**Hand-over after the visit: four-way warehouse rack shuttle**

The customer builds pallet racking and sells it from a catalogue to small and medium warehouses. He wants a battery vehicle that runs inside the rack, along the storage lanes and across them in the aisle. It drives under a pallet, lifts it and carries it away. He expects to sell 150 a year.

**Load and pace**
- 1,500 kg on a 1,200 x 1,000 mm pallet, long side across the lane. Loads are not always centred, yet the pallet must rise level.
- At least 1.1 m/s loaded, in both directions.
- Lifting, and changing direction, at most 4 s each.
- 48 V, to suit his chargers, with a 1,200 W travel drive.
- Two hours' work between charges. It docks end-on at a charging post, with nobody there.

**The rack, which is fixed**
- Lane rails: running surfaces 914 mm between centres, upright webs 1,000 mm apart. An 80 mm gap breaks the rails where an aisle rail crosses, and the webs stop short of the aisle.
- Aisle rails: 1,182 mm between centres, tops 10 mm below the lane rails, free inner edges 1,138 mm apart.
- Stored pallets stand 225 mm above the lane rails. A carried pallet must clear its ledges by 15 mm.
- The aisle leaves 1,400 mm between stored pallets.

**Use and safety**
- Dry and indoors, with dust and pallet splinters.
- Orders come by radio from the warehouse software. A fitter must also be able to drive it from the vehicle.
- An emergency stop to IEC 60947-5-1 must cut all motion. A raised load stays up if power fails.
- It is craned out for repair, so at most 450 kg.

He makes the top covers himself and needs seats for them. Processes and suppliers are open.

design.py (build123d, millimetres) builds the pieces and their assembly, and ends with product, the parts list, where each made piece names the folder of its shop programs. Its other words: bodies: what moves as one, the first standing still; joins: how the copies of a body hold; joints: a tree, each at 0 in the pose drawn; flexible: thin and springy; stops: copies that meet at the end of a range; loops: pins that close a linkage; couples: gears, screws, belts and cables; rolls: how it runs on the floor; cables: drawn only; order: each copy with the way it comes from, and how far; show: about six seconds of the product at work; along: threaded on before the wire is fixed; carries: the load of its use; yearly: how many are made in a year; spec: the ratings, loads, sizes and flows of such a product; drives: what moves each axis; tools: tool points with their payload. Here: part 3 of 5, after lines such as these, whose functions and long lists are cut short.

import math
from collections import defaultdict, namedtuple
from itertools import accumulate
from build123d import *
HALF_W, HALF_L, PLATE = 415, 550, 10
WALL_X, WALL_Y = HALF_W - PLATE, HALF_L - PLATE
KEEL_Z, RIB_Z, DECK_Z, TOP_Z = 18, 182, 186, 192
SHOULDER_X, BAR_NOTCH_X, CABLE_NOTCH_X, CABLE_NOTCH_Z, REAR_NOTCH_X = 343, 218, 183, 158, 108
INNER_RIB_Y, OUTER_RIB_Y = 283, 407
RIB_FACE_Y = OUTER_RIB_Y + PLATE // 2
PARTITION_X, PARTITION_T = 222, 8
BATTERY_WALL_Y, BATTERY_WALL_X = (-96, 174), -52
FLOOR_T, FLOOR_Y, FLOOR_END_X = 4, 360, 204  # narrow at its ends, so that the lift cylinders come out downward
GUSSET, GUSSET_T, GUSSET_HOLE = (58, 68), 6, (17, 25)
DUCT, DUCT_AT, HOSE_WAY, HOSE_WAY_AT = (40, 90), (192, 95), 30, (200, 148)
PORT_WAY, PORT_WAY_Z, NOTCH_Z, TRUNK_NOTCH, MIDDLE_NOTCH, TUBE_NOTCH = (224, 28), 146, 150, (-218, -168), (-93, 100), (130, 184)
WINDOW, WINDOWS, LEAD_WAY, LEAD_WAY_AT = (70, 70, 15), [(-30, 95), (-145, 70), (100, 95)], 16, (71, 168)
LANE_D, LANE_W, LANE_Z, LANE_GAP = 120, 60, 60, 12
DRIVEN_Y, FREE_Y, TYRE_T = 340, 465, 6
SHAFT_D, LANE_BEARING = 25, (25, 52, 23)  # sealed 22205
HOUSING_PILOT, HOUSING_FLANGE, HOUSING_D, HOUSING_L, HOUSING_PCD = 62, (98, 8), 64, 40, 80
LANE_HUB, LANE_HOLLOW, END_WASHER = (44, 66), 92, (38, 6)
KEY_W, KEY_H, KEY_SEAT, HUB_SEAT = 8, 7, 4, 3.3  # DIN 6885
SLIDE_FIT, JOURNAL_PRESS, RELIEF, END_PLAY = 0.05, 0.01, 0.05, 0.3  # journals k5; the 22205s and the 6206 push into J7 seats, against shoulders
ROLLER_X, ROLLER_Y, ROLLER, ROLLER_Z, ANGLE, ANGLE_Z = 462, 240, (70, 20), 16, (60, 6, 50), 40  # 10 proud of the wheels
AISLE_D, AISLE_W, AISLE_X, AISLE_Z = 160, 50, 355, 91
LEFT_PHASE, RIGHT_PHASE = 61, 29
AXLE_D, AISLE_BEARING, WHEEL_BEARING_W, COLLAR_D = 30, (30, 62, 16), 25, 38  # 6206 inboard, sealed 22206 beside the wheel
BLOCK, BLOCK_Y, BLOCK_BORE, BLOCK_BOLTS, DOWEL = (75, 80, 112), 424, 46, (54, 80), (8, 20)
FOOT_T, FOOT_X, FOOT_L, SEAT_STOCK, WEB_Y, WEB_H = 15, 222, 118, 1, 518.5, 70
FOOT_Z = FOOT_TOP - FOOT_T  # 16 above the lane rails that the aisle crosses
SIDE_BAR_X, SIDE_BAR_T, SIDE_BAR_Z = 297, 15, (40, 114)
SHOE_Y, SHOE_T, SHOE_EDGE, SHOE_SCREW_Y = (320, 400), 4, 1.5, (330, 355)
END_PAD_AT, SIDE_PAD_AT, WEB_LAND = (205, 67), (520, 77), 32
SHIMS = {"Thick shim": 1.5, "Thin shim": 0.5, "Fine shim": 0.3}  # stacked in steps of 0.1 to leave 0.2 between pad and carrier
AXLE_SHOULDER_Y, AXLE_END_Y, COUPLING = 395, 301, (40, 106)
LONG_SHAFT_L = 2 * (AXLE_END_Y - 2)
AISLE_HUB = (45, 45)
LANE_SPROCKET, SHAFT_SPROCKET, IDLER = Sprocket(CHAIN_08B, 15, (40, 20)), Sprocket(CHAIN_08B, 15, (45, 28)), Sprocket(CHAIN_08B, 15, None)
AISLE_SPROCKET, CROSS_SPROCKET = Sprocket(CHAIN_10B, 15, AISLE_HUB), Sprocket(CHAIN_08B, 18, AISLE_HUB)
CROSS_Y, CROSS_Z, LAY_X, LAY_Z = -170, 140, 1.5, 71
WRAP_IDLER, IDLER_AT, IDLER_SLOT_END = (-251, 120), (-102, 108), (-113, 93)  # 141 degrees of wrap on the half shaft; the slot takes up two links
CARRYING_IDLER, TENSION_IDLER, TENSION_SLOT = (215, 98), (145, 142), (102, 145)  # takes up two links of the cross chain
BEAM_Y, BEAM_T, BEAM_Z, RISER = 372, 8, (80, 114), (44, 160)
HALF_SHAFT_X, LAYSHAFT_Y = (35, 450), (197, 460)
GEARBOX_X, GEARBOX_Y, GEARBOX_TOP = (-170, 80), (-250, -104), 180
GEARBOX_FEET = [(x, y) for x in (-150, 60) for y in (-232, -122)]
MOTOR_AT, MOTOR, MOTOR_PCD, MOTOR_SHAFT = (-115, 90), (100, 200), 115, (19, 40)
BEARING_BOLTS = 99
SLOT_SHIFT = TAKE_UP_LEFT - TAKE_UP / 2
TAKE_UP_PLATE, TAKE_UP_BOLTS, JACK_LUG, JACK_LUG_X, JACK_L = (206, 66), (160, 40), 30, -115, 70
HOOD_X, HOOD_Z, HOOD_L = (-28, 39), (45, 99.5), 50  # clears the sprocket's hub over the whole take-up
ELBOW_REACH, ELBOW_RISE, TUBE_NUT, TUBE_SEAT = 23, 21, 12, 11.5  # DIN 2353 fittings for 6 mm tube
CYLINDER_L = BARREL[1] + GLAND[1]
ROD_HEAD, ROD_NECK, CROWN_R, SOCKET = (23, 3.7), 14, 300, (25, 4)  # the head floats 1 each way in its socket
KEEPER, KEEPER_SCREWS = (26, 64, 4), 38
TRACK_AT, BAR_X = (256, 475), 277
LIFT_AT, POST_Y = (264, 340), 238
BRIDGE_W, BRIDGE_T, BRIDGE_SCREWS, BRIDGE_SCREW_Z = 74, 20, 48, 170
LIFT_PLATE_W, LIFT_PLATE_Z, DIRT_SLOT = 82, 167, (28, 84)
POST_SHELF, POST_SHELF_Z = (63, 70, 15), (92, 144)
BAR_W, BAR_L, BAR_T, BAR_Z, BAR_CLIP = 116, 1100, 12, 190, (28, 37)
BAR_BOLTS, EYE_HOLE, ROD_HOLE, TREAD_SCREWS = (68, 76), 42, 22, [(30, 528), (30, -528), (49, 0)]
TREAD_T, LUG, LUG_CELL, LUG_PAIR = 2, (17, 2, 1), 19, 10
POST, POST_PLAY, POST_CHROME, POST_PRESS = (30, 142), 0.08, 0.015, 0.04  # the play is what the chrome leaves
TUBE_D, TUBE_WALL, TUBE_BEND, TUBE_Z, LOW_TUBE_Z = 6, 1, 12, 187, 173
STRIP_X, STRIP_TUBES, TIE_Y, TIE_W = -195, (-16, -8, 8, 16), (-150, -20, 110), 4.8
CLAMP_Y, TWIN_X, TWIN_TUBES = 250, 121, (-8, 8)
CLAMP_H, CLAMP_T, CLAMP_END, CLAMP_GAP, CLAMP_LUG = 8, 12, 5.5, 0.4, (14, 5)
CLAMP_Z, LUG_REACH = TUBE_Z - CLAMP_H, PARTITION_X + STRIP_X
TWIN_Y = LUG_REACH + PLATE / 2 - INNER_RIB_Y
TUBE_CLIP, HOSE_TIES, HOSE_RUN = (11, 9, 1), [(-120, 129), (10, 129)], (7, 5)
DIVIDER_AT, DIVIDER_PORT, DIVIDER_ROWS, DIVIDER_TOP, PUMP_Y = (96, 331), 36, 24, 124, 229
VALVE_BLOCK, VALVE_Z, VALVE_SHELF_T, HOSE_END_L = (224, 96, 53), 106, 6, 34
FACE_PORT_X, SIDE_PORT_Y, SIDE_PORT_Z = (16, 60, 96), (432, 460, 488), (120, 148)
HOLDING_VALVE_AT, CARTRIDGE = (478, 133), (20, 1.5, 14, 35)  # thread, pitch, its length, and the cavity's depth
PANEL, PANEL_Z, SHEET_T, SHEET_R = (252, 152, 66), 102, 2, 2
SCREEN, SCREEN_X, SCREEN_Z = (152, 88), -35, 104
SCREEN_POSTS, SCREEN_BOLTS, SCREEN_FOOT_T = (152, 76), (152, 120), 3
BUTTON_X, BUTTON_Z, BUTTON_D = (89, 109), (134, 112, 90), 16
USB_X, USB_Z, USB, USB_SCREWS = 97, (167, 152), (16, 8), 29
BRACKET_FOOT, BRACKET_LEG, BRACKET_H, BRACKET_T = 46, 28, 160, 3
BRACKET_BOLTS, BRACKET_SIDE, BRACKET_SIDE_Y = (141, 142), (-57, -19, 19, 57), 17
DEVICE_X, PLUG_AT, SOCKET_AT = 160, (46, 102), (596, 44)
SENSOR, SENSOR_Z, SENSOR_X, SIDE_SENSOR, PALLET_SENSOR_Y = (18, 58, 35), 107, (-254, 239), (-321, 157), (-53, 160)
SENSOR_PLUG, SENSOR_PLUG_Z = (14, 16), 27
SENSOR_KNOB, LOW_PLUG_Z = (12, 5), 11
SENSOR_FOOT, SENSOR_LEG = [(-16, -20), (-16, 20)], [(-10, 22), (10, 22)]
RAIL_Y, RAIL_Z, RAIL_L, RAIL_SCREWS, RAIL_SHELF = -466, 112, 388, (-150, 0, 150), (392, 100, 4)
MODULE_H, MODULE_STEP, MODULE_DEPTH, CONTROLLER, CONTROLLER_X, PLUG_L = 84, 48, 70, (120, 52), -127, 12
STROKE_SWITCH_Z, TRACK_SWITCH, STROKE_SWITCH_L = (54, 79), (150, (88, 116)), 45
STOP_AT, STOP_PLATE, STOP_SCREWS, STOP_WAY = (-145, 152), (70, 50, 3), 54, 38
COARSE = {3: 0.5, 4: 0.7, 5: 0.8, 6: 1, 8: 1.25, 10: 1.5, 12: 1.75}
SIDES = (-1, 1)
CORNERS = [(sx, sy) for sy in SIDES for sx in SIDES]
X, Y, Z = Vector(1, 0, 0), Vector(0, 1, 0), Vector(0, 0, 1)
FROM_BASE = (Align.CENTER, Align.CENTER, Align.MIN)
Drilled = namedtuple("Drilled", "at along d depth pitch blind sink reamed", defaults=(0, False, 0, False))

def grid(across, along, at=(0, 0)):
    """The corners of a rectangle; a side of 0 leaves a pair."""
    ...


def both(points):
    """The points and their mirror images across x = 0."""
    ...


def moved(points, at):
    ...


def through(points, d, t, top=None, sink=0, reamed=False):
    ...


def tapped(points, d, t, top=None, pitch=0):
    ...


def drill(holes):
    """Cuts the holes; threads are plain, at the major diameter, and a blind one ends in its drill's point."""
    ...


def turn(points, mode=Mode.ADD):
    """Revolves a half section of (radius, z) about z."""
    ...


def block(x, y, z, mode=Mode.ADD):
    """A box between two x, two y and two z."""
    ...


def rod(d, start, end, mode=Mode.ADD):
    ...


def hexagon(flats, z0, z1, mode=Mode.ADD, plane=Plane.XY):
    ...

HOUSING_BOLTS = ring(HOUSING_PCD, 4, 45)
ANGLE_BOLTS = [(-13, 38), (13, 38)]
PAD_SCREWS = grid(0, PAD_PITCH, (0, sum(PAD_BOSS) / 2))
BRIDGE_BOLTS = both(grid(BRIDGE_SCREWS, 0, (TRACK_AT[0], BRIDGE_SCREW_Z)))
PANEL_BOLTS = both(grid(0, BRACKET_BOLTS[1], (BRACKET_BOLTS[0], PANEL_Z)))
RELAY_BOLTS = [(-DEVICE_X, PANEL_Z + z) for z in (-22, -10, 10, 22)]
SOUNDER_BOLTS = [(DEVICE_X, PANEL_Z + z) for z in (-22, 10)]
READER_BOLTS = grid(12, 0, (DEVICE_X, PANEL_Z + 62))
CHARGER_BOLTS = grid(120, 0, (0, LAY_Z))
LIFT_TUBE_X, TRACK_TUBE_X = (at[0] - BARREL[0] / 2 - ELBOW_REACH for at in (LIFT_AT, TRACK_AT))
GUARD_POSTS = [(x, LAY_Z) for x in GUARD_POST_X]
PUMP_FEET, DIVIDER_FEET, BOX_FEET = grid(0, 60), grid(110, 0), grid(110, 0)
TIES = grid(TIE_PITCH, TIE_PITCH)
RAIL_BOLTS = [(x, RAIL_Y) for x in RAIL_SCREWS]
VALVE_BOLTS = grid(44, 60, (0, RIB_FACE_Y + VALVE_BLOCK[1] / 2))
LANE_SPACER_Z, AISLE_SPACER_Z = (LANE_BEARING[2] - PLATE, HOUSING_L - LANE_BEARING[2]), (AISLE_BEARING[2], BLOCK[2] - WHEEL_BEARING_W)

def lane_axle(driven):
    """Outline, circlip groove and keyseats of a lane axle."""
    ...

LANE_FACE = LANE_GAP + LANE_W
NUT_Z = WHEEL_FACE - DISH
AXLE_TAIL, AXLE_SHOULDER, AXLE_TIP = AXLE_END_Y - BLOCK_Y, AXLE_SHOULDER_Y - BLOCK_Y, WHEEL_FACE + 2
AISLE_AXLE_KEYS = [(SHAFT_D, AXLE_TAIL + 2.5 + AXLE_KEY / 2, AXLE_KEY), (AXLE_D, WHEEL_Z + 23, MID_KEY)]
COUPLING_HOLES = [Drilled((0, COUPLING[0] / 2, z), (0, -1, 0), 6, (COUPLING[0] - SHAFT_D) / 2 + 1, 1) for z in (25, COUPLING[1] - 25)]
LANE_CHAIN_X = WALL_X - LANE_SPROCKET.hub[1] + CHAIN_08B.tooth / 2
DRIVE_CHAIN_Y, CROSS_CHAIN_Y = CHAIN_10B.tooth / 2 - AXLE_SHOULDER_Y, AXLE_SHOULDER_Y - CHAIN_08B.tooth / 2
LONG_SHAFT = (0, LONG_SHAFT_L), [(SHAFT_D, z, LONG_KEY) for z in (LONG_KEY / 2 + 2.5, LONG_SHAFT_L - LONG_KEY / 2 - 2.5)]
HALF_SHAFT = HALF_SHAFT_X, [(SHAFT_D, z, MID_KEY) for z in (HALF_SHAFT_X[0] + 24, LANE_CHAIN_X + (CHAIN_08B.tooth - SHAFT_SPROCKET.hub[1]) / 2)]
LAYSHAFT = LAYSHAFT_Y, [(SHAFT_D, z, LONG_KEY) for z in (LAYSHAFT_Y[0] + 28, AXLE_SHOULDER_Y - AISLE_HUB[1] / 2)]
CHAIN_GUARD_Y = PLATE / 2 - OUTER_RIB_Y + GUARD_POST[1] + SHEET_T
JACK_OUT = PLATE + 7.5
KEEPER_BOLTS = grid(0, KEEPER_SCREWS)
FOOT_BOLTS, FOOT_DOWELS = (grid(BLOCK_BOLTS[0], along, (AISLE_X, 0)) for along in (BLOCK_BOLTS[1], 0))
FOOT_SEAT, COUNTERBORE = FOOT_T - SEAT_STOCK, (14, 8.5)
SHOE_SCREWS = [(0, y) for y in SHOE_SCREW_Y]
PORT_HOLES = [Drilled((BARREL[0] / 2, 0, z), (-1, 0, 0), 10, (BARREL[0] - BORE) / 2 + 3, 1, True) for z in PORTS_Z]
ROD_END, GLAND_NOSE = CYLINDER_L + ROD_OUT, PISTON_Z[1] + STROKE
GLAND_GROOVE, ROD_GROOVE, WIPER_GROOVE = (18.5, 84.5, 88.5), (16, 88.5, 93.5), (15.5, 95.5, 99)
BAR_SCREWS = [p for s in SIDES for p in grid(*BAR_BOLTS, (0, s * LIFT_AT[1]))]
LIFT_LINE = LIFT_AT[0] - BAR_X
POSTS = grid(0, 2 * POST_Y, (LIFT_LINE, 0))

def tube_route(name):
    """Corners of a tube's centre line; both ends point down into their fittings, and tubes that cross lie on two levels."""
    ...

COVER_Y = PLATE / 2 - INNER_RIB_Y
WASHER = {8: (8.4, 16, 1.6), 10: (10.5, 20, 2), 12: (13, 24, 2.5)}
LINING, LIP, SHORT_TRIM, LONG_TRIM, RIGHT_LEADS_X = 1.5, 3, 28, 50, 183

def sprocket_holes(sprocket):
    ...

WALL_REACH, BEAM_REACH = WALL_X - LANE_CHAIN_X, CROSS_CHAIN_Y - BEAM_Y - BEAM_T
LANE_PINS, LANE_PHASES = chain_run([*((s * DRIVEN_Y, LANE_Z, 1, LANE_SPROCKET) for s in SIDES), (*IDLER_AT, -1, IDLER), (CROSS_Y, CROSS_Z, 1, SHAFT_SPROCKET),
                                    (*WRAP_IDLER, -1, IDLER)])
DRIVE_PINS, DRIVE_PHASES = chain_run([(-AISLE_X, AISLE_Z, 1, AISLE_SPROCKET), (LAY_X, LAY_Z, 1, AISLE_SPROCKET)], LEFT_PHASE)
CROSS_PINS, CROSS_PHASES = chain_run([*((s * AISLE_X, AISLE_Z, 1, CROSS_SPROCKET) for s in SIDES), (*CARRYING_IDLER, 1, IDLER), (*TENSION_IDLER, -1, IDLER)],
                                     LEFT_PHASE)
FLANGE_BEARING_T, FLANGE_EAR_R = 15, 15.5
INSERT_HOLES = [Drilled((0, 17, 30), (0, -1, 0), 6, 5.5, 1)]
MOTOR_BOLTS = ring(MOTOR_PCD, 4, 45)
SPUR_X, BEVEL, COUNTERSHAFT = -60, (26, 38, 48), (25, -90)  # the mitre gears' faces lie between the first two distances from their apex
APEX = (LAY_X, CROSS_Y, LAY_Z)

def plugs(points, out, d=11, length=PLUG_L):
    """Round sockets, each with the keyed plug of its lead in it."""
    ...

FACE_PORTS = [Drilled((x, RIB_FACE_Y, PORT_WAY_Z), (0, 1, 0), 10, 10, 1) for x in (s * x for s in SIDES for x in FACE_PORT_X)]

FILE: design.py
SIDE_PORTS = [Drilled((s * VALVE_BLOCK[0] / 2, y, z), (-s, 0, 0), 10, 10, 1) for s, ys in ((-1, SIDE_PORT_Y), (1, SIDE_PORT_Y[:1])) for y in ys for z in SIDE_PORT_Z]
CAVITY = [Drilled((VALVE_BLOCK[0] / 2, *HOLDING_VALVE_AT), (-1, 0, 0), CARTRIDGE[0], CARTRIDGE[3] + 1, CARTRIDGE[1])]


def make_valve_block():
    (wide, deep, high), y = VALVE_BLOCK, RIB_FACE_Y
    top = VALVE_Z + high
    with BuildPart() as manifold:
        block((-wide / 2, wide / 2), (y, y + deep), (VALVE_Z, top))
        for s in SIDES:
            block((s * 36, s * 80), (y + 30, y + 78), (top, top + 30))
            rod(28, (s * 58, y + 4, top + 15), (s * 58, y + 112, top + 15))
            block((s * 48, s * 68), (y + 84, y + 108), (top + 15, top + 38))
        drill(FACE_PORTS + SIDE_PORTS + CAVITY + through(VALVE_BOLTS, 6.6, high, top))
    return manifold.part


def make_holding_valve():
    """Its poppet shuts the oil in on the rod side of the four track cylinders, so that the carrier stays up."""
    d, _, thread, depth = CARTRIDGE
    with BuildPart() as valve:
        turn([(0, -depth), (8, -depth), (8, -thread), (d / 2, -thread), (d / 2, 0), (0, 0)])
        hexagon(22, 0, 28)
        hexagon(14, 28, 34)
        rod(9, (0, 0, 34), (0, 0, 48))
    return valve.part


def make_hose_end():
    with BuildPart() as fitting:
        rod(10, (0, 0, -8), (0, 0, 0))
        hexagon(14, 0, 20)
        rod(12, (0, 0, 20), (0, 0, HOSE_END_L))
        rod(4, (0, 0, -8), (0, 0, HOSE_END_L), Mode.SUBTRACT)
    return fitting.part


def make_elbow():
    """M10 x 1 stud along -z, cutting-ring socket for 6 mm tube along +x."""
    with BuildPart() as elbow:
        rod(10, (0, 0, -8), (0, 0, 0))
        hexagon(14, 0, 5)
        rod(11, (0, 0, 5), (0, 0, ELBOW_REACH + 6))
        rod(10, (0, 0, ELBOW_REACH), (ELBOW_RISE - TUBE_NUT, 0, ELBOW_REACH))
        hexagon(12, ELBOW_RISE - TUBE_NUT, ELBOW_RISE, plane=Plane((0, 0, ELBOW_REACH), x_dir=Y, z_dir=X))
        rod(TUBE_D, (ELBOW_RISE - TUBE_SEAT, 0, ELBOW_REACH), (ELBOW_RISE, 0, ELBOW_REACH), Mode.SUBTRACT)
        rod(4, (0, 0, -8), (0, 0, ELBOW_REACH + 2), Mode.SUBTRACT)
        rod(3.5, (0, 0, ELBOW_REACH), (ELBOW_RISE, 0, ELBOW_REACH), Mode.SUBTRACT)
    return elbow.part


def make_banjo():
    with BuildPart() as banjo:
        rod(10, (0, 0, -8), (0, 0, 0))
        rod(16, (0, 0, 0), (0, 0, 11))
        hexagon(12, 11, 15)
        rod(7, (0, 0, 6), (16, 0, 6))
        rod(4, (0, 0, -8), (0, 0, 8), Mode.SUBTRACT)
        rod(3, (0, 0, 6), (16, 0, 6), Mode.SUBTRACT)
    return banjo.part


def make_din_rail():
    """EN 60715 top-hat rail 35 x 7.5."""
    with BuildPart() as rail:
        with BuildSketch(Plane.YZ):
            Polygon(*both([(13.5, 0), (13.5, 6.5), (17.5, 6.5), (17.5, 7.5), (12.5, 7.5), (12.5, 1)]), align=None)
        extrude(amount=RAIL_L / 2, both=True)
        drill(through([(x, 0) for x in RAIL_SCREWS], 5.5, 1))
    return rail.part


def rail_clip(width, back):
    """A case that clips on the rail; back is the half of its outline that faces away."""
    with BuildSketch(Plane.YZ) as profile:
        Polygon(*both([(17.5, 7.5), (17.5, 6.5), (16.8, 6.5), (16.8, 4), (MODULE_H / 2, 4), *back]), align=None)
    extrude(profile.sketch, width / 2, both=True)


def make_module(width):
    """It lies face up, with a step of terminals at each end."""
    with BuildPart() as module:
        rail_clip(width, [(MODULE_H / 2, MODULE_STEP), (23, MODULE_STEP), (23, MODULE_DEPTH)])
    return module.part


SOCKET_ROWS = (30, 15, 0, -15, -30)
TOP_SOCKETS = [(x, y, CONTROLLER[1]) for x in (21, 36, -50) for y in SOCKET_ROWS]
SIDE_SOCKETS = [(CONTROLLER[0] / 2, y, z) for y in SOCKET_ROWS for z in (14, 29, 44)]


def make_controller():
    with BuildPart() as controller:
        rail_clip(CONTROLLER[0], [(MODULE_H / 2, CONTROLLER[1])])
        plugs(TOP_SOCKETS, Z)
        plugs(SIDE_SOCKETS, X)
    return controller.part


SCREEN_DEPTH = PANEL[2] - SHEET_T - 1


def make_touch_screen():
    """Its feet stand out beyond it, so that it comes off from the front."""
    with BuildPart() as screen:
        block((-84, 84), (-52, 52), (SCREEN_DEPTH - 28, SCREEN_DEPTH))
        for (x, y), (_, bolt) in zip(grid(*SCREEN_POSTS), grid(*SCREEN_BOLTS)):
            rod(10, (x, y, 0), (x, y, SCREEN_DEPTH - 28))
            block((x - 6, x + 6), (y, bolt + math.copysign(6, y)), (0, SCREEN_FOOT_T))
        drill(through(grid(*SCREEN_BOLTS), 4.5, SCREEN_FOOT_T))
    return screen.part


def make_button_body():
    with BuildPart() as body:
        turn([(0, -28), (6, -28), (6, -14), (BUTTON_D / 2, -14), (BUTTON_D / 2, 0), (9.3, 0), (9.3, 2.5), (8.6, 3.2), (7, 3.2), (7, 0), (0, 0)])
    return body.part


def make_button_cap():
    with BuildPart() as cap:
        Cylinder(7, 3.6, align=FROM_BASE)
        fillet(cap.edges().sort_by(Axis.Z)[-1], 1)
    return cap.part


USB_HOLES = tapped(grid(USB_SCREWS, 0), 3, 8, top=0)


def make_usb_socket():
    with BuildPart() as socket:
        with BuildSketch():
            SlotOverall(USB_SCREWS + 8, 10)
        extrude(amount=-8)
        block((-9, 9), (-5, 5), (-26, 0))
        block((-6.5, 6.5), (-2.8, 0.4), (-9, 0), Mode.SUBTRACT)
        drill(USB_HOLES)
    return socket.part


def make_panel_connector():
    with BuildPart() as socket:
        turn([(0, -14), (8, -14), (8, 0), (9.5, 0), (9.5, 3), (8, 3), (8, 8), (9, 8), (9, 20), (7.5, 21), (7.5, 32), (8.5, 32), (8.5, 38), (0, 38)])
    return socket.part


SENSOR_HOLES = [Drilled((0, y, z), (1, 0, 0), 4, 10, COARSE[4]) for y, z in SENSOR_LEG]


ANGLED_PLUG_RISE = 7


def make_sensor(looks_up=False, angled=False, plug_below=False):
    thick, high, deep = SENSOR
    with BuildPart() as sensor:
        block((0, thick), (-high / 2, high / 2), (3, 3 + deep))
        fillet(sensor.edges().filter_by(Axis.Z), 2)
        if looks_up:
            for s in SIDES:
                block((3, thick - 3), (s * (high / 2 - 0.6), s * high / 2), (8, deep - 2), Mode.SUBTRACT)
            plugs([(thick / 2, 0, 3 + deep)], Z)
        else:
            block((2, thick - 2), (4 - high / 2, high / 2 - 4), (2.4 + deep, 3 + deep), Mode.SUBTRACT)
            if angled:
                rod(12, (thick / 2, high / 2, SENSOR_PLUG_Z), (thick / 2, high / 2 + 2 * ANGLED_PLUG_RISE - 1, SENSOR_PLUG_Z))
                plugs([(thick / 2, high / 2 + ANGLED_PLUG_RISE, SENSOR_PLUG_Z)], -X, 11, SENSOR_PLUG[1])
            elif plug_below:
                plugs([(thick / 2, -high / 2, LOW_PLUG_Z)], -Y)
            else:
                plugs([(thick / 2, high / 2, SENSOR_PLUG_Z)], Y, *SENSOR_PLUG)
        drill(SENSOR_HOLES)
    return sensor.part


def make_sensor_knob():
    """It sets a lane sensor's range."""
    (d, high), top = SENSOR_KNOB, Vector(SENSOR[0] / 2, SENSOR[1] / 2, SENSOR_PLUG_Z)
    with BuildPart() as knob:
        rod(d, top, top + Y * high)
        fillet(knob.edges().filter_by(GeomType.CIRCLE).sort_by(Axis.Y)[-1], 1.5)
        with Locations(top + Y * high):
            Box(1.2, 2, d, mode=Mode.SUBTRACT)
    return knob.part

def make_stroke_switch():
    with BuildPart() as switch:
        turn([(0, 0), (6, 0), (6, STROKE_SWITCH_L - 6), (4, STROKE_SWITCH_L - 6), (4, STROKE_SWITCH_L), (0, STROKE_SWITCH_L)])
    return switch.part


def make_signal_relay():
    with BuildPart() as relay:
        block((-26, 11), (-13, 13), (0, 16))
        chamfer(relay.edges().group_by(Axis.Z)[-1], 1)
        drill(through(grid(0, 12), 3.4, 16))
    return relay.part


def make_sounder():
    with BuildPart() as sounder:
        turn([(0, 0), (20, 0), (20, 16), (12, 16), (11, 26), (3, 26), (3, 22), (0, 22)])
        drill(through(grid(0, 32), 3.4, 16))
    return sounder.part


def make_reader():
    with BuildPart() as reader:
        block((-21, 26), (-17, 17), (0, 34))
        block((-12, 12), (17, 26), (0, 3))
        block((-15, 21), (-15, 7), (30, 34), Mode.SUBTRACT)
        drill(through(grid(12, 0, (0, 21)), 3.4, 3))
    return reader.part


def make_reader_window():
    with BuildPart() as window:
        block((-15, 21), (-15, 7), (30, 37))
        chamfer(window.edges().group_by(Axis.Z)[-1], 2)
    return window.part


def make_battery_plug():
    with BuildPart() as plug:
        block((0, 42), (-18.5, 18.5), (0, 16))
        for s in SIDES:
            block((18, 36), (s * 15, s * 18.5), (0, 16), Mode.SUBTRACT)
        block((4, 22), (-1.5, 1.5), (14, 16), Mode.SUBTRACT)
        for p in grid(0, 19, (27, 0)):
            rod(6, (*p, 12), (*p, 16), Mode.SUBTRACT)
        drill(through(grid(0, 19, (27, 0)), 3.6, 16))
    return plug.part


def make_stop_button():
    with BuildPart() as button:
        turn([(0, -42), (9, -42), (9, -22), (11, -22), (11, 0), (15, 0), (15, 8), (9, 8), (9, 16), (20, 16), (20, 24), (14, 30), (0, 31)])
        block((-1.5, 1.5), (10, 12.7), (-2, 0))
    return button.part


CONTACT, CONTACT_Z = (96, 22, 9), 18


def make_charge_plate():
    with BuildPart() as plate:
        block((-70, 70), (-38, 38), (0, 10))
        with Locations(*[(0, s * CONTACT_Z, 6) for s in SIDES]):
            Box(*CONTACT, align=FROM_BASE, mode=Mode.SUBTRACT)
        drill(through(grid(CHARGER_BOLTS[1][0] * 2, 0), 6.6, 10))
    return plate.part


def make_charge_contact():
    with BuildPart() as contact:
        with Locations((0, 0, 6)):
            Box(*CONTACT, align=FROM_BASE)
        chamfer(contact.edges().group_by(Axis.Z)[-1].filter_by(Axis.Y), 4)
    return contact.part


# ---- Where each copy stands, what holds it, and how it goes in

PLACES, BODIES, JOINS, JOINTS, COUPLES, STOPS = defaultdict(list), {"carrier": [], "frame": []}, [], [], [], []


def frame(origin, z=Z, x=None):
    return Plane(origin, x_dir=x, z_dir=z).location


def way(place, local=Z):
    """A direction of the place, in the product."""
    return [round(v, 6) + 0 for v in (place * Pos(local)).position - place.position]


def put(piece, place, body="frame"):
    PLACES[piece].append(place)
    name = f"{piece}-{len(PLACES[piece])}"
    BODIES.setdefault(body, []).append(name)
    return name


def step(names, source=None, travel=0, **more):
    return {"put": [names] if isinstance(names, str) else list(names), **({"from": list(source), "travel": travel} if source else {}), **more}


def group(name, steps, source=None, travel=0, **more):
    return [{"group": name, "steps": steps}, step("@" + name, source, travel, **more)]


def screws(piece, place, points, z=0, body="frame", clear=2):
    """Screws whose heads bear at z of the place, and the step that drives them."""
    return step([put(piece, place * Pos(*p, z), body) for p in points], way(place), int(piece.rpartition("x")[2]) + clear)


def join(how, first, *others):
    JOINS.extend([first, other, how] for other in others)


def hinge(name, place, on="frame"):
    JOINTS.append({"name": name, "type": "hinge", "on": on, "moves": name, "at": list(place.position), "axis": [abs(v) for v in way(place)]})


def side(s):
    return "left" if s < 0 else "right"


def end(s):
    return "front" if s < 0 else "rear"


def across(y, t=PLATE):
    """For a plate drawn in x and z whose middle stands at y."""
    return frame((0, y + t / 2, 0), -Y, X)


def lengthwise(x, t=PLATE):
    """For a plate drawn in y and z whose middle stands at x."""
    return frame((x - t / 2, 0, 0), X, Y)


def cornered(sx, sy, origin, t):
    """For a flat plate drawn for the rear right corner; in two corners it lies turned over."""
    return frame(Vector(origin) + Z * t * (sx != sy), Z * sx * sy, X * sx)


def pointing(angle, first):
    return first * math.cos(math.radians(angle)) + Z * math.sin(math.radians(angle))


def bearing(size, place, axle, body, on):
    outer, inner = put(f"Bearing {size} outer", place, on), put(f"Bearing {size} inner", place, body)
    join("press", axle, inner)
    return [outer, inner]


def hub(name, housing, axle, spacer, bearings, out, reach):
    """The outboard bearing and the spacer go on the axle, and into the housing by the outer ring; a flat sleeve drives the inboard one by both rings."""
    return [step(housing), *group(name + " spindle", [step(axle), step(bearings[1], -out, reach), step(spacer, -out, reach)], out, reach), step(bearings[0], -out, reach)]


def key(seat, place, axle, body):
    d, z, length = seat
    name = put(f"Key {length}", place * Pos(d / 2 - KEY_SEAT, 0, z), body)
    join("press", axle, name)
    return step(name, way(place, X), 10)


def set_screws(place, holes, body):
    return step([put("Set screw M6x6", place * frame((0, SHAFT_D / 2 + 6, h.at[2]), Y), body) for h in holes], way(place, Y), 10)


def circlip(d, place, axle, body, travel):
    name = put(f"Circlip {d}", place, body)
    join("snap", name, axle)
    return step(name, way(place, -Z), travel)


END_FACE = {s: frame((0, s * WALL_Y, 0), Y * s, X * -s) for s in SIDES}
UNDER_FLOOR = frame((0, 0, KEEL_Z - FLOOR_T), -Z, X)


def floor_screws(piece, points):
    return screws(piece, UNDER_FLOOR, [(x, -y) for x, y in points])


def weld_frame():
    """MIG fillet welds, in a jig."""
    floor = put("Floor", Pos(Z=KEEL_Z - FLOOR_T))
    inner = {s: put("Inner rib", across(s * INNER_RIB_Y)) for s in SIDES}
    partition = {s: put("Partition", lengthwise(s * (PARTITION_X + PARTITION_T / 2), PARTITION_T)) for s in SIDES}
    battery_wall, pump_wall = (put(piece, across(y, PARTITION_T)) for piece, y in zip(("Battery wall", "Pump wall"), BATTERY_WALL_Y))
    wall = {s: put("Side wall", lengthwise(s * (WALL_X + PLATE / 2))) for s in SIDES}
    outer = {s: put("Outer rib", across(s * OUTER_RIB_Y)) for s in SIDES}
    ends = {s: put(piece, END_FACE[s]) for s, piece in zip(SIDES, ("Front wall", "Rear wall"))}
    join("weld", floor, *inner.values(), *partition.values(), battery_wall, pump_wall)
    join("weld", pump_wall, *partition.values())
    join("weld", battery_wall, partition[1])
    small = defaultdict(list)
    for sx, sy in CORNERS:
        join("weld", wall[sx], inner[sy], outer[sy], ends[sy])
        join("weld", partition[sx], inner[sy])
        shelves = [(f"shelf {z}", "Post shelf", cornered(sx, sy, (sx * LIFT_AT[0], sy * POST_Y, z), POST_SHELF[2]), (inner[sy], partition[sx])) for z in POST_SHELF_Z]
        for stage, piece, place, onto in (*shelves,
                                          ("plate", "Lift plate", frame((sx * LIFT_AT[0], sy * LIFT_AT[1], LIFT_PLATE_Z), Z, X * sy), (inner[sy], outer[sy])),
                                          ("bridge", "Bridge", frame((sx * TRACK_AT[0], sy * TRACK_AT[1], RIB_Z - BRIDGE_T), Z, X * sy), (outer[sy],)),
                                          ("gusset", "Gusset", cornered(-sx, -sy, (sx * WALL_X, sy * WALL_Y, TOP_Z - GUSSET_T), GUSSET_T), (wall[sx], ends[sy]))):
            small[stage].append(put(piece, place))
            join("weld", small[stage][-1], *onto)
        small["boss"].append(put("Eye boss", Pos(sx * TRACK_AT[0], sy * TRACK_AT[1], RIB_Z)))
        join("weld", small["boss"][-1], small["bridge"][-1])
    for piece, place, sy in (("Jack lug", frame((JACK_LUG_X + PLATE, -RIB_FACE_Y, LAY_Z), -X, -Y), -1), ("Rail shelf", Pos(Z=RAIL_Z - RAIL_SHELF[2]), -1),
                             ("Valve shelf", Pos(Z=VALVE_Z - VALVE_SHELF_T), 1)):
        small[piece].append(put(piece, place))
        join("weld", small[piece][-1], outer[sy])
    for x, y, out, plate in ((STRIP_X, CLAMP_Y, X, partition[-1]), (STRIP_X, TIE_Y[0], X, partition[-1]), (TWIN_X, TWIN_Y, Y, inner[-1])):
        small["lug"].append(put("Clamp lug", frame((x, y, CLAMP_Z - CLAMP_LUG[1]), Z, out)))
        join("weld", small["lug"][-1], plate)
    down = [[battery_wall, pump_wall], partition.values(), inner.values(), wall.values(), outer.values(), ends.values(), *small.values()]
    steps = [step(floor), *(step(names, Z, 200) for names in down)]
    for piece, at, along, plate in (("Shaft guard", (-PARTITION_X - PARTITION_T, CROSS_Y, CROSS_Z), X, partition[-1]),
                                    ("Layshaft guard", (LAY_X + SLOT_SHIFT, COVER_Y, LAY_Z), -Y, inner[-1])):
        tube = put(piece, frame(at, along))
        join("weld", tube, plate)
        steps.append(step(tube, along, 15))
    return [*steps, *(screws("Sunk screw M8x20", END_FACE[s], BRIDGE_BOLTS, PLATE) for s in SIDES)]


def post_bushes():
    """Pressed into the plated frame, which then goes back on the gantry: the two of each post are bored in line, all four pairs in one setting."""
    steps = []
    for n, (sx, sy) in enumerate(CORNERS):
        for k, z in enumerate(POST_SHELF_Z):
            bush = put("Post bush", Pos(sx * LIFT_AT[0], sy * POST_Y, z + POST_SHELF[2]))
            join("press", bush, f"Post shelf-{2 * n + k + 1}")
            steps.append(step(bush, path=[[0, 0, 17], [0, -sy * 60, 0]]) if k == 0 else step(bush, Z, 45))
    return steps


def grommets():
    """In the openings that cables and hoses pass."""
    duct, (hose_x, hose_z), middle = (-DUCT_AT[0], DUCT_AT[1]), HOSE_WAY_AT, PARTITION_X + PARTITION_T / 2
    ways = [("Duct grommet", "Inner rib-1", across(-INNER_RIB_Y, 0), duct), ("Duct grommet", "Inner rib-2", across(INNER_RIB_Y, 0), duct),
            ("Thin duct grommet", "Pump wall-1", across(BATTERY_WALL_Y[1], 0), duct), ("Port grommet", "Outer rib-1", across(-OUTER_RIB_Y, 0), (0, PORT_WAY_Z)),
            *(("Hose grommet", f"Outer rib-{1 + (sy > 0)}", across(sy * OUTER_RIB_Y, 0), (sx * hose_x, hose_z)) for sx, sy in CORNERS),
            ("Window grommet", "Partition-1", lengthwise(-middle, 0), WINDOWS[0]), ("Window grommet", "Partition-2", lengthwise(middle, 0), WINDOWS[1]),
            ("Lead grommet", "Side wall-2", lengthwise(WALL_X + PLATE / 2, 0), LEAD_WAY_AT)]
    steps = []
    for piece, plate, place, at in ways:
        grommet = put(piece, place * Pos(*at))
        join("snap", grommet, plate)
        steps.append(step(grommet, way(place), 15))
    return steps


def edge_trims():
    """On the top edges that the looms cross."""
    end_y, notch_x = WALL_Y + PLATE / 2, (BAR_NOTCH_X + CABLE_NOTCH_X) / 2
    edges = [*(("Short trim", "Front wall-1", Pos(s * notch_x, -end_y, CABLE_NOTCH_Z)) for s in SIDES), ("Long trim", "Rear wall-1", Pos(0, end_y, CABLE_NOTCH_Z)),
             ("Long trim", "Outer rib-1", Pos(-84, -OUTER_RIB_Y, RIB_Z)), ("Short trim", "Outer rib-1", Pos(RIGHT_LEADS_X, -OUTER_RIB_Y, RIB_Z)),
             *(("Short trim", "Inner rib-1", Pos(sum(x) / 2, -INNER_RIB_Y, NOTCH_Z)) for x in (TRUNK_NOTCH, TUBE_NOTCH)),
             ("Thin trim", "Pump wall-1", Pos(-DUCT_AT[0], BATTERY_WALL_Y[1], NOTCH_Z)),
             ("Long trim", "Side wall-1", frame((-WALL_X - PLATE / 2, -44, TOP_Z), Z, Y))]
    trims = [put(piece, place) for piece, _, place in edges]
    for trim, (_, plate, _) in zip(trims, edges):
        join("clamp", trim, plate)
    return [step(trims, Z, 40)]


SPROCKETS, TYRES = {}, []


def lane_wheel(sx, y):
    """One lane wheel with its housing; the inner four carry a sprocket."""
    driven, out = abs(y) == DRIVEN_Y, X * sx
    body = f"lane wheel {end(y)} {side(sx)}" + " outer" * (not driven)
    fixed = frame((sx * HALF_W, y, LANE_Z), out, Y)
    turning = frame(fixed.position, out, pointing(LANE_PHASES[y > 0], Y))
    housing, axle = put("Lane housing", fixed), put("Driven axle" if driven else "Free axle", turning, body)
    bearings = [bearing(22205, fixed * Pos(Z=z), axle, body, "frame") for z in (-PLATE, LANE_SPACER_Z[1])]
    edge, (_, _, stop), keys = lane_axle(driven)
    steps = group(body + " hub", [*hub(body, housing, axle, put("Lane spacer", turning, body), bearings, out, 80), key(keys[0], turning, axle, body)], out, 40)
    steps.append(screws("Sunk screw M6x16", fixed, HOUSING_BOLTS, HOUSING_FLANGE[1] - 0.03))
    if driven:
        SPROCKETS[body] = put("Lane sprocket", turning * Pos(Z=LANE_CHAIN_X - HALF_W), body)
        steps += [key(keys[1], turning, axle, body), step(SPROCKETS[body], -out, 30)]
    core, band = put("Lane wheel core", turning, body), put("Lane tyre", turning, body)
    join("overmould", band, core)
    hinge(body, fixed)
    TYRES.append([body, band])
    return [*steps, circlip(SHAFT_D, turning * Pos(Z=stop), axle, body, 8), *group(body, [step(core), step(band, in_place="poured")], out, 60),
            step(put("End washer", turning * Pos(Z=LANE_HUB[1]), body), out, 10), screws("Sunk screw M8x20", turning, [(0, 0)], LANE_FACE - 0.04, body)]


def guide_roller(sx, sy):
    body, seat = f"guide roller {end(sy)} {side(sx)}", frame((sx * ROLLER_X, sy * ROLLER_Y, ROLLER_Z))
    bracket = put("Roller bracket", frame((sx * HALF_W, sy * ROLLER_Y, ANGLE_Z), Y * -sx, X * sx))
    unit = [put("Roller stud", seat), put("Guide roller", seat, body)]
    hinge(body, seat)
    return [step(bracket, X * sx, 20), screws("Cap screw M8x16", frame((sx * HALF_W, sy * ROLLER_Y, ANGLE_Z), X * sx, Y * sx), ANGLE_BOLTS, ANGLE[1]),
            step(unit, -Z, 30), step(put("Lock nut M12", seat * Pos(Z=ANGLE_Z + ANGLE[1] - ROLLER_Z)), Z, 20)]


CYLINDERS, ELBOWS, BANJOS = defaultdict(list), {}, {}


def cylinder(job, sx, sy):
    """A block cylinder, built on the bench with its keeper and screwed up under its plate."""
    if job == "lift":
        body, place = f"{side(sx)} bar", frame((sx * LIFT_AT[0], sy * LIFT_AT[1], LIFT_PLATE_Z - CYLINDER_L), Z, X * -sx)
    else:
        body, place = "carrier", frame((sx * TRACK_AT[0], sy * TRACK_AT[1], RIB_Z - BRIDGE_T), -Z, X * -sx)
    name, up, inward = f"{job} {end(sy)} {side(sx)}", Vector(way(place)), X * -sx
    barrel, piston, gland = put("Barrel", place), put("Piston rod", place, body), put("Gland", place)
    ports = [(place * Pos(h.at)).position for h in PORT_HOLES]
    tail = Y * -sy if job == "track" else pointing(-45 * (sx + sy == -2), Y)
    ELBOWS[name], BANJOS[name] = put("Elbow", frame(ports[0], inward, Z)), frame(ports[1], inward, tail)
    CYLINDERS[body].append((barrel, piston, gland))
    on_piston = [step(put("Guide ring", place, body), -up, 22), step(put("Piston seal", place, body), -up, 15)]
    in_gland = [step(put("O ring 37", place * Pos(Z=sum(GLAND_GROOVE[1:]) / 2)), -up, 20), step(put("Rod seal", place), up, 14), step(put("Wiper", place), up, 8)]
    steps = [step(barrel), step([ELBOWS[name], put("Banjo", BANJOS[name])], inward, 12), *group(name + " piston", [step(piston), *on_piston], up, 90),
             *group(name + " gland", [step(gland), *in_gland], up, 48),
             step(put("Keeper", place * Pos(Z=ROD_END - SOCKET[1] - KEEPER[2]), body), -inward, 30)]
    underneath = min(place.position.Z, place.position.Z + up.Z * CYLINDER_L)
    path = [[0, 0, -200]] if job == "lift" else [[0, 0, -15], [sx * 20, 0, 0], [0, 0, -200]]
    return [*group(name + " cylinder", steps, path=path), screws("Cap screw M8x110", frame((place.position.X, place.position.Y, underneath), -Z, X), TIES)]


def bolts(piece, washer, place, points, z=0, body="frame"):
    """Hexagon bolts or button screws, each on its washer."""
    size = f"M{washer}"
    return [step([put("Washer " + size, place * Pos(*p, z), body) for p in points], way(place), 5), screws(piece, place, points, z + WASHER[washer][2], body)]


def flange_bearing(place, body, *fastening):
    return [step([put("Flange bearing", place), put("Bearing insert", place, body)], way(place), 42), *fastening, set_screws(place, INSERT_HOLES, body)]


def keyed_shaft(piece, sizes, place, body):
    axle = put(piece, place, body)
    return [step(axle), *(key(seat, place, axle, body) for seat in sizes[1])]


def idler(body, seat, piece, reach, plate_t, on="frame"):
    """An idler on its hub, and the steps that bolt the two to a plate."""
    wheel = put("Idler", seat, body)
    hinge(body, seat, on)
    return wheel, [put(piece, seat, on), wheel], bolts("Hex bolt M12x30" if on == "frame" else "Hex bolt M12x25", 12, seat, [(0, 0)], reach + plate_t, on)


def travel_drive():
    at = frame((MOTOR_AT[0], GEARBOX_Y[1], MOTOR_AT[1]), -Y, X)
    cross, lay = frame((0, CROSS_Y, CROSS_Z), X, pointing(LANE_PHASES[3], Y)), frame((LAY_X, 0, LAY_Z), -Y, pointing(DRIVE_PHASES[1], X))
    counter = frame(APEX, -X)
    gearbox = [put("Gearbox", Pos()), put("Gearbox input", at, "motor"), put("Lane output", cross, "lane travel"), put("Countershaft", counter, "countershaft"),
               put("Aisle output", lay * Pos(Z=-CROSS_Y), "aisle travel")]
    motor = [put("Motor", at), put("Motor rotor", at, "motor")]
    for body, place in (("lane travel", cross), ("countershaft", counter * Pos(Z=BEVEL[2])), ("aisle travel", lay * Pos(Z=LAYSHAFT_Y[0])), ("motor", at)):
        hinge(body, place)
    for follows, drive, ratio, pair in (("motor", "lane travel", 15, (1, 2)), ("countershaft", "lane travel", -0.75, (3, 2)), ("aisle travel", "countershaft", -1, (4, 3))):
        COUPLES.append({"follows": follows, "drive": drive, "ratio": ratio, "between": [gearbox[k] for k in pair], "unit": True})
    steps = group("gear motor", [step(gearbox), step(motor, Y, 50), screws("Cap screw M8x25", frame(at.position, Y, X), MOTOR_BOLTS, 12)], Z, 200)
    steps += bolts("Button screw M8x20", 8, UNDER_FLOOR, [(x, -y) for x, y in GEARBOX_FEET])
    for sx in SIDES:
        out = X * sx
        place = frame(cross.position, out, way(cross, X))
        seat = frame((sx * LANE_CHAIN_X, CROSS_Y, CROSS_Z), -out, way(cross, X))
        sprocket, chain = put("Half shaft sprocket", seat, "lane travel"), put("Lane chain", frame((sx * LANE_CHAIN_X, 0, 0), X, Y))
        bench = [*keyed_shaft("Half shaft", HALF_SHAFT, place, "lane travel"), step(sprocket, out, 90), set_screws(seat, sprocket_holes(SHAFT_SPROCKET), "lane travel")]
        outside = frame((sx * HALF_W, CROSS_Y, CROSS_Z), out, Y * sx)
        steps += [*group(f"half shaft {side(sx)}", bench, out, 400),
                  *flange_bearing(outside, "lane travel", *bolts("Hex bolt M10x25", 10, outside, grid(BEARING_BOLTS, 0), FLANGE_BEARING_T))]
        for body, spot, phase in ((f"idler {side(sx)}", IDLER_AT, LANE_PHASES[2]), (f"wrap idler {side(sx)}", WRAP_IDLER, LANE_PHASES[4])):
            wheel, unit, bolting = idler(body, frame((sx * LANE_CHAIN_X, *spot), out, pointing(phase, Y)), "Idler hub", WALL_REACH, PLATE)
            steps += [step(unit, -Z, 140), *bolting]
            COUPLES.append({"follows": body, "drive": "lane travel", "between": [wheel, sprocket], "belt": chain, "crossed": True})
        steps.append(step(chain, in_place="wound"))
        for driven in (f"lane wheel {end(sy)} {side(sx)}" for sy in SIDES):
            COUPLES.append({"follows": driven, "drive": "lane travel", "between": [SPROCKETS[driven], sprocket], "belt": chain})
    seat, rib = frame((LAY_X, DRIVE_CHAIN_Y, LAY_Z), Y, way(lay, X)), frame((LAY_X, -RIB_FACE_Y, LAY_Z), -Y, X)
    SPROCKETS["layshaft"], on_plate = put("Aisle sprocket", seat, "aisle travel"), rib * Pos(Z=PLATE) * Rot(Z=180)
    jack = frame((JACK_LUG_X, -RIB_FACE_Y - JACK_OUT, LAY_Z), -X)
    return [*steps, step(SPROCKETS["layshaft"], Z, 160), *group("layshaft", keyed_shaft("Layshaft", LAYSHAFT, lay, "aisle travel"), -Y, 380),
            set_screws(seat, sprocket_holes(AISLE_SPROCKET), "aisle travel"),
            step(put("Take-up plate", rib), path=[[0, -55, 0], [0, 0, -120]]), *bolts("Hex bolt M8x20", 8, rib, grid(*TAKE_UP_BOLTS), PLATE),
            *flange_bearing(on_plate, "aisle travel", *bolts("Hex bolt M10x25", 10, on_plate, grid(BEARING_BOLTS, 0), FLANGE_BEARING_T)),
            *group("jack", [step(put("Hex bolt M10x70", jack * Pos(Z=JACK_LUG_X + JACK_L - LAY_X + BEARING_BOLTS / 2 + FLANGE_EAR_R))),
                            step(put("Nut M10", jack), X, 62)], -X, 55)]


def guide_pad(face, inward, path):
    """A pad and its shims on the inside of a wall, put in from above beside the carrier and screwed from outside."""
    steps, place = [], frame(face, inward, Z.cross(inward))
    for piece, z in zip((*SHIMS, "Guide pad"), accumulate(SHIMS.values(), initial=0)):
        steps.append(step(put(piece, place * Pos(Z=z)), path=path))
    return [*steps, screws("Button screw M5x25", frame(face - inward * PLATE, -inward, inward.cross(Z)), PAD_SCREWS)]


def guide_pads(sx, sy):
    """The two pads of a corner; the side wall's goes round the gusset and over the end of the lane axle."""
    return [*guide_pad(Vector(sx * END_PAD_AT[0], sy * WALL_Y, END_PAD_AT[1]), Y * -sy, [[0, 0, 150]]),
            *guide_pad(Vector(sx * WALL_X, sy * SIDE_PAD_AT[0], SIDE_PAD_AT[1]), X * -sx, [[0, -sy * 25, 0], [0, 0, 20], [0, -sy * 40, 0], [0, 0, 120]])]


def foot_place(sx, sy):
    return frame((0, sy * TRACK_AT[1], FOOT_Z), Z, X * sx)


def under(place, points):
    """The place turned face down, and the same points in it."""
    return place * Rot(X=180), [(x, -y) for x, y in points]


def axle_line(sx):
    """Two axles in their blocks with the long shaft between them: the steps on the bench, on the carrier, and for the wheels."""
    body, gaps = f"aisle wheels {side(sx)}", (CROSS_PHASES[1] + k * 360 / CROSS_SPROCKET.teeth for k in range(CROSS_SPROCKET.teeth))
    keyed = pointing(LEFT_PHASE if sx < 0 else min(gaps, key=lambda a: abs((a - RIGHT_PHASE + 45) % 90 - 45)), X)
    middle = frame((sx * AISLE_X, -LONG_SHAFT_L / 2, AISLE_Z), Y, keyed)
    bench, bolting, wheels = keyed_shaft("Long shaft", LONG_SHAFT, middle, body), [], []
    hinge(body, middle, "carrier")
    for sy in SIDES:
        out, name = Y * sy, f"{end(sy)} {side(sx)}"
        fixed = frame((sx * AISLE_X, sy * BLOCK_Y, AISLE_Z), out, X * -sy)
        turning = frame(fixed.position, out, keyed)
        housing, axle = put("Axle block", fixed, "carrier"), put("Aisle axle", turning, body)
        bearings = [bearing(size, fixed * Pos(Z=z), axle, body, "carrier") for size, z in ((6206, 0), (22206, AISLE_SPACER_Z[1]))]
        join("press", housing, bearings[1][0])
        steps = [*hub(name, housing, axle, put("Aisle spacer", turning, body), bearings, out, 240), circlip(AXLE_D, turning * Pos(Z=-END_PLAY), axle, body, 130),
                 *(key(seat, turning, axle, body) for seat in AISLE_AXLE_KEYS)]
        if (sx, sy) != (1, -1):
            piece, y = ("Aisle sprocket", DRIVE_CHAIN_Y) if sy < 0 else ("Cross sprocket", CROSS_CHAIN_Y)
            SPROCKETS[name] = put(piece, frame((sx * AISLE_X, y, AISLE_Z), -out, keyed), body)
            steps.append(step(SPROCKETS[name], -out, 100))
        sleeved = turning * Pos(Z=AXLE_SHOULDER - AISLE_HUB[1] - COUPLING[1])
        steps.append(step(put("Coupling", sleeved, body), -out, 55))
        bench += [*group(name + " axle", steps, out, 60), set_screws(sleeved, COUPLING_HOLES, body)]
        bolting.append(screws("Cap screw M8x16", *under(foot_place(sx, sy), FOOT_BOLTS), -COUNTERBORE[1], "carrier"))
        core, band = put("Aisle wheel core", turning, body), put("Aisle tyre", turning, body)
        join("overmould", band, core)
        wheels += [*group(name + " aisle wheel", [step(core), step(band, in_place="poured")], out, 70), step(put("Wheel nut", turning * Pos(Z=NUT_Z), body), out, 16)]
    return [*group(body, bench, Z, 100), *bolting], wheels


def carrier():
    """The welded carrier with both axle lines, raised into the frame from below."""
    webs = {s: put("Cross web", frame((0, s * WEB_Y, 0), Y * s, X * -s), "carrier") for s in SIDES}
    bars = {s: put("Side bar", lengthwise(s * (SIDE_BAR_X + SIDE_BAR_T / 2), SIDE_BAR_T), "carrier") for s in SIDES}
    beam = put("Chain beam", across(BEAM_Y + BEAM_T / 2, BEAM_T), "carrier")
    join("weld", beam, *bars.values())
    feet, dowels, fittings, keepers = [], [], [], []
    for sx, sy in CORNERS:
        feet.append(put("Carrier foot", foot_place(sx, sy), "carrier"))
        dowels += [put("Dowel", foot_place(sx, sy) * Pos(*p, FOOT_SEAT - DOWEL[1] / 2), "carrier") for p in FOOT_DOWELS]
        join("weld", feet[-1], webs[sy], bars[sx])  # the bar's is a full-penetration weld, carried round its blunt end and ground smooth there
        join("weld", webs[sy], bars[sx])
        join("press", feet[-1], *dowels[-2:])
        if (sx, sy) != (1, -1):
            top = frame((sx * (SIDE_BAR_X + SIDE_BAR_T / 2), 0, SIDE_BAR_Z[1]), Z, X * sy)
            fittings += [step(put("Chain shoe", top, "carrier"), Z, 20), screws("Sunk screw M4x12", top, SHOE_SCREWS, SHOE_T - 0.02, "carrier")]
        keepers.append(screws("Sunk screw M5x20", *under(foot_place(sx, sy), moved(KEEPER_BOLTS, (TRACK_AT[0], 0))), -0.1, "carrier"))
    lines = [axle_line(s) for s in SIDES]
    drive, cross = put("Drive chain", frame((0, DRIVE_CHAIN_Y, 0), -Y, X), "chain swing"), put("Cross chain", frame((0, CROSS_CHAIN_Y, 0), -Y, X), "carrier")
    for body, (x, z), phase in (("carrying idler", CARRYING_IDLER, CROSS_PHASES[2]), ("tension idler", TENSION_IDLER, CROSS_PHASES[3])):
        wheel, unit, bolting = idler(body, frame((x, CROSS_CHAIN_Y, z), -Y, pointing(phase, X)), "Short idler hub", BEAM_REACH, BEAM_T, "carrier")
        fittings += [step(unit, Y, 20), *bolting]
        COUPLES.append({"follows": body, "drive": "aisle wheels left", "between": [wheel, SPROCKETS["rear left"]], "belt": cross, "crossed": body == "tension idler"})
    steps = [step(bars[-1]), step([*webs.values(), beam], Z, 80), step(bars[1], Z, 80), step(feet, -Z, 30), step(dowels, Z, 15), *fittings, *lines[0][0], *lines[1][0]]
    hinge("chain swing", frame((LAY_X, DRIVE_CHAIN_Y, LAY_Z), Y))
    COUPLES.append({"follows": "aisle wheels left", "drive": "aisle travel", "between": [SPROCKETS["front left"], SPROCKETS["layshaft"]], "belt": drive})
    COUPLES.append({"follows": "aisle wheels right", "drive": "aisle wheels left", "between": [SPROCKETS["rear right"], SPROCKETS["rear left"]], "belt": cross})
    pads = [s for corner in CORNERS for s in guide_pads(*corner)]
    return [*group("wheel carrier", steps, -Z, 170), *keepers, *pads, step([drive, cross], in_place="wound"), *lines[0][1], *lines[1][1]]


def chain_guard():
    """Plate and hood are MIG welded on the bench; two posts hold them off the rib."""
    place = frame((0, CHAIN_GUARD_Y, 0), -Y, X)
    shield, hood = put("Chain guard", place), put("Hub hood", frame((sum(HOOD_X) / 2, CHAIN_GUARD_Y + HOOD_L / 2, HOOD_Z[1]), -Z, X))
    join("weld", shield, hood)
    posts = [put("Guard post", frame((x, PLATE / 2 - OUTER_RIB_Y, z), Y)) for x, z in GUARD_POSTS]
    return [step(posts, Y, 45), *group("chain guard", [step(shield), step(hood, Y, 20)], Z, 190), screws("Button screw M5x10", *under(place, GUARD_POSTS))]


TUBES = [f"{job} {end(sy)} {side(sx)}" for job in ("lift", "track") for sx, sy in CORNERS]


def clamp_half(piece, at, run, s):
    """The lower (-1) or upper (1) half, on tubes that run that way."""
    return put(piece, frame(Vector(*at, TUBE_Z) + run * s * CLAMP_T / 2, run * -s, run.cross(Z)))


def hydraulics():
    steps = [step(put("Power pack", Pos(0, PUMP_Y, KEEL_Z)), Z, 200), floor_screws("Button screw M8x16", moved(PUMP_FEET, (0, PUMP_Y)))]
    dividers = {}
    for job, s in (("lift", -1), ("track", 1)):
        at = (s * DIVIDER_AT[0], DIVIDER_AT[1])
        dividers[job] = put("Flow divider", Pos(*at, KEEL_Z))
        steps += [step(dividers[job], Z, 200), floor_screws("Button screw M5x12", moved(DIVIDER_FEET, at))]
    tubes = {name: put("Tube " + name, Pos()) for name in TUBES}
    for name, tube in tubes.items():
        join("crimp", tube, dividers[name.split()[0]], ELBOWS[name])  # a union nut presses a cutting ring onto each end
    forward, clamps = [tube for name, tube in tubes.items() if "front" in name], []
    for piece, at, run in (("Clamp half", (STRIP_X, CLAMP_Y), Y), ("Twin clamp half", (TWIN_X, TWIN_Y), X)):
        lower, upper = (clamp_half(piece, at, run, s) for s in SIDES)
        steps.append(step(lower, Z, 30))
        clamps += [step(upper, Z, 30), screws("Sunk screw M4x20", Pos(Z=TUBE_Z + CLAMP_H - 0.02), [at])]
    saddle = clamp_half("Clamp half", (STRIP_X, TIE_Y[0]), Y, -1)
    steps += [step(saddle, Z, 30), screws("Button screw M4x12", Pos(Z=TUBE_Z - CLAMP_GAP / 2), [(STRIP_X, TIE_Y[0])])]
    steps += [step(tubes[name], Z, 120) for name in sorted(TUBES, key=lambda name: tube_route(name)[1][2])]
    for sx, sy in CORNERS:
        place = frame((sx * (TRACK_TUBE_X + TUBE_CLIP[0]), sy * OUTER_RIB_Y, RIB_Z), Z, X * sx)
        clip = [put("Clip liner", place), put("Tube clip", place)]
        join("clamp", clip[0], tubes[f"track {end(sy)} {side(sx)}"])
        clamps += [step(clip, in_place="opened"), screws("Button screw M4x8", place, [(0, 0)], TUBE_CLIP[2])]
    ties = [put("Cable tie" if k else "Saddle tie", frame((STRIP_X, y, TUBE_Z), -Y, X)) for k, y in enumerate(TIE_Y)]
    join("tie", ties[0], saddle, *forward[:2])
    for tie in ties[1:]:
        join("tie", tie, *forward)
    return [*steps, *clamps, step(ties, in_place="tied")]


def lifting_bar(sx):
    body, top = f"{side(sx)} bar", frame((sx * BAR_X, 0, BAR_Z), Z, X * sx)
    steps = []
    for sy in SIDES:
        head = top * Pos(0, sy * LIFT_AT[1])
        steps += [step(put("Head plate", head * Rot(X=180), body), Z, 20), screws("Sunk screw M5x20", head, moved(KEEPER_BOLTS, (LIFT_LINE, 0)), -0.1, body)]
    bar, spine = put("Lifting bar", top, body), put("Spine", top * Pos(LIFT_LINE, 0) * Rot(X=180), body)
    posts = [put("Guide post", top * Pos(*p, -POST[1]), body) for p in POSTS]
    join("weld", spine, bar)
    join("press", spine, *posts)
    bench = [step(bar), step(spine, -Z, 20), step(posts, -Z, 30), screws("Sunk screw M8x25", top, POSTS, BAR_T - 0.04, body)]
    return [*steps, *group(body, bench, Z, 150), screws("Sunk screw M8x20", top, BAR_SCREWS, BAR_T - 0.04, body),
            step(put("Chequer plate", top * Pos(Z=BAR_T), body), Z, 20), screws("Sunk screw M4x12", top, both(TREAD_SCREWS), BAR_T + TREAD_T - 0.02, body)]

def sensor(piece, place, *more):
    steps = [step(put("Sensor bracket", place)), step([put(part, place) for part in (piece, *more)], way(place, X), 10),
             screws("Button screw M4x8", place * frame((0, 0, 0), -X, Y), [(y, -z) for y, z in SENSOR_LEG], SHEET_T)]
    return [*group(steps[0]["put"][0].lower(), steps, way(place), 20), screws("Button screw M4x8", place, SENSOR_FOOT, SHEET_T)]


def stroke_switch(face, thick):
    """An inductive switch whose face stands at the place, in a wall whose far side lies thick from it."""
    return [step(put(piece, face * Pos(Z=z)), way(face), 2 * STROKE_SWITCH_L - z) for piece, z in (("Stroke switch", 0), ("Thin nut M12", thick))]


RAIL_DEVICES = {"Controller": CONTROLLER_X, "Fuse holder": 33, "Pump fuse": 51, "Safety relay": 71, "Pump contactor": 101, "Drive contactor": 138, "Breaker": 175}
POST_SWITCH_X = LIFT_AT[0] - POST[0] / 2 - 2


def end_bays():
    """Valves and switchgear lie on shelves, where a driver reaches them from above."""
    bench = [step(put("Valve block", Pos())), step(put("Holding valve", frame(CAVITY[0].at, X)), X, CARTRIDGE[3] + 2)]
    steps = [*group("valves", bench, Z, 100), screws("Cap screw M6x60", Pos(Z=VALVE_Z + VALVE_BLOCK[2]), VALVE_BOLTS)]
    for out in (-Y, -X, X):
        steps.append(step([put("Hose end", frame(h.at, out)) for h in FACE_PORTS + SIDE_PORTS if Vector(h.along) == -out], out, 24))
    rail = put("Mounting rail", Pos(0, RAIL_Y, RAIL_Z))
    steps += [step(rail, Z, 90), screws("Button screw M5x10", Pos(Z=RAIL_Z + 1), RAIL_BOLTS)]
    for piece, x in RAIL_DEVICES.items():
        device = put(piece, Pos(x, RAIL_Y, RAIL_Z))
        join("snap", device, rail)
        steps.append(step(device, Z, 90))
    stop = END_FACE[1] * Pos(-STOP_AT[0], STOP_AT[1], PLATE)
    bench = [step(put("Stop plate", stop)), step(put("Stop button", stop * Pos(Z=STOP_PLATE[2])), Y, 50), step(put("Stop button nut", stop * Pos(Z=-6)), -Y, 42)]
    steps += [*group("stop", bench, Y, 50), screws("Button screw M4x8", stop, grid(STOP_SCREWS, 0), STOP_PLATE[2])]
    for sx in SIDES:
        for z in STROKE_SWITCH_Z:
            steps += stroke_switch(frame((sx * POST_SWITCH_X, POST_Y, z), X * -sx, Y), POST_SWITCH_X - PARTITION_X)
    return steps


def panel():
    wall, case = END_FACE[-1] * Pos(Z=PLATE), frame((0, -HALF_L - PANEL[2], PANEL_Z), Y, -X)
    face = wall * Pos(Z=PANEL[2])
    bench = [step(put("Panel case", case))]
    for s in SIDES:
        nuts = [put("Clinch nut M4", frame((s * (PANEL[0] / 2 - SHEET_T), -HALF_L - BRACKET_SIDE_Y, PANEL_Z + z), X * -s)) for z in BRACKET_SIDE]
        join("press", "Panel case-1", *nuts)
        bench.append(step(nuts, X * -s, 6))
    for (x, z), colour in zip([(x, z) for z in BUTTON_Z for x in BUTTON_X], ("White", "Yellow", "Green", "Green", "Blue", "Green")):
        bench += [step([put("Button", face * Pos(x, z)), put(colour + " cap", face * Pos(x, z))], -Y, 34),
                  step(put("Ring nut M16", face * Pos(x, z, -SHEET_T - 4)), Y, 30)]
    for z in USB_Z:
        bench += [step(put("USB socket", face * Pos(USB_X, z, -SHEET_T)), Y, 70), screws("Button screw M3x8", face, grid(USB_SCREWS, 0, (USB_X, z)))]
    socket = frame((PANEL[0] / 2, -SOCKET_AT[0], SOCKET_AT[1]), X, Y)
    bench += [step(put("Panel connector", socket), X, 20), step(put("Ring nut M16", socket * Pos(Z=-SHEET_T - 4)), -X, 16)]
    for s in SIDES:
        bench += [step(put("Panel bracket", frame((s * PANEL[0] / 2, -HALF_L, PANEL_Z), -Y, X * s)), X * s, 20),
                  screws("Cap screw M4x8", frame((s * PANEL[0] / 2, -HALF_L - BRACKET_SIDE_Y, PANEL_Z), X * s, Z), [(z, 0) for z in BRACKET_SIDE], BRACKET_T)]
    foot = wall * Pos(Z=BRACKET_T)
    reader = foot * Pos(DEVICE_X, READER_BOLTS[0][1] - 21)
    screen = wall * Pos(SCREEN_X, SCREEN_Z)
    return [step(put("Touch screen", screen), -Y, 20), screws("Cap screw M4x8", screen, grid(*SCREEN_BOLTS), SCREEN_FOOT_T),
            *group("panel", bench, -Y, 70), screws("Cap screw M6x12", foot, PANEL_BOLTS),
            step([put("Signal relay", foot * Pos(-DEVICE_X, PANEL_Z + s * 16) * Rot(Z=180)) for s in SIDES], -Y, 70),
            screws("Cap screw M3x25", foot, RELAY_BOLTS, 16),
            step(put("Sounder", foot * Pos(DEVICE_X, PANEL_Z - 6)), -Y, 70), screws("Cap screw M3x25", foot, SOUNDER_BOLTS, 16),
            step([put("Code reader", reader), put("Reader window", reader)], -Y, 70), screws("Button screw M3x12", foot, READER_BOLTS, 3)]
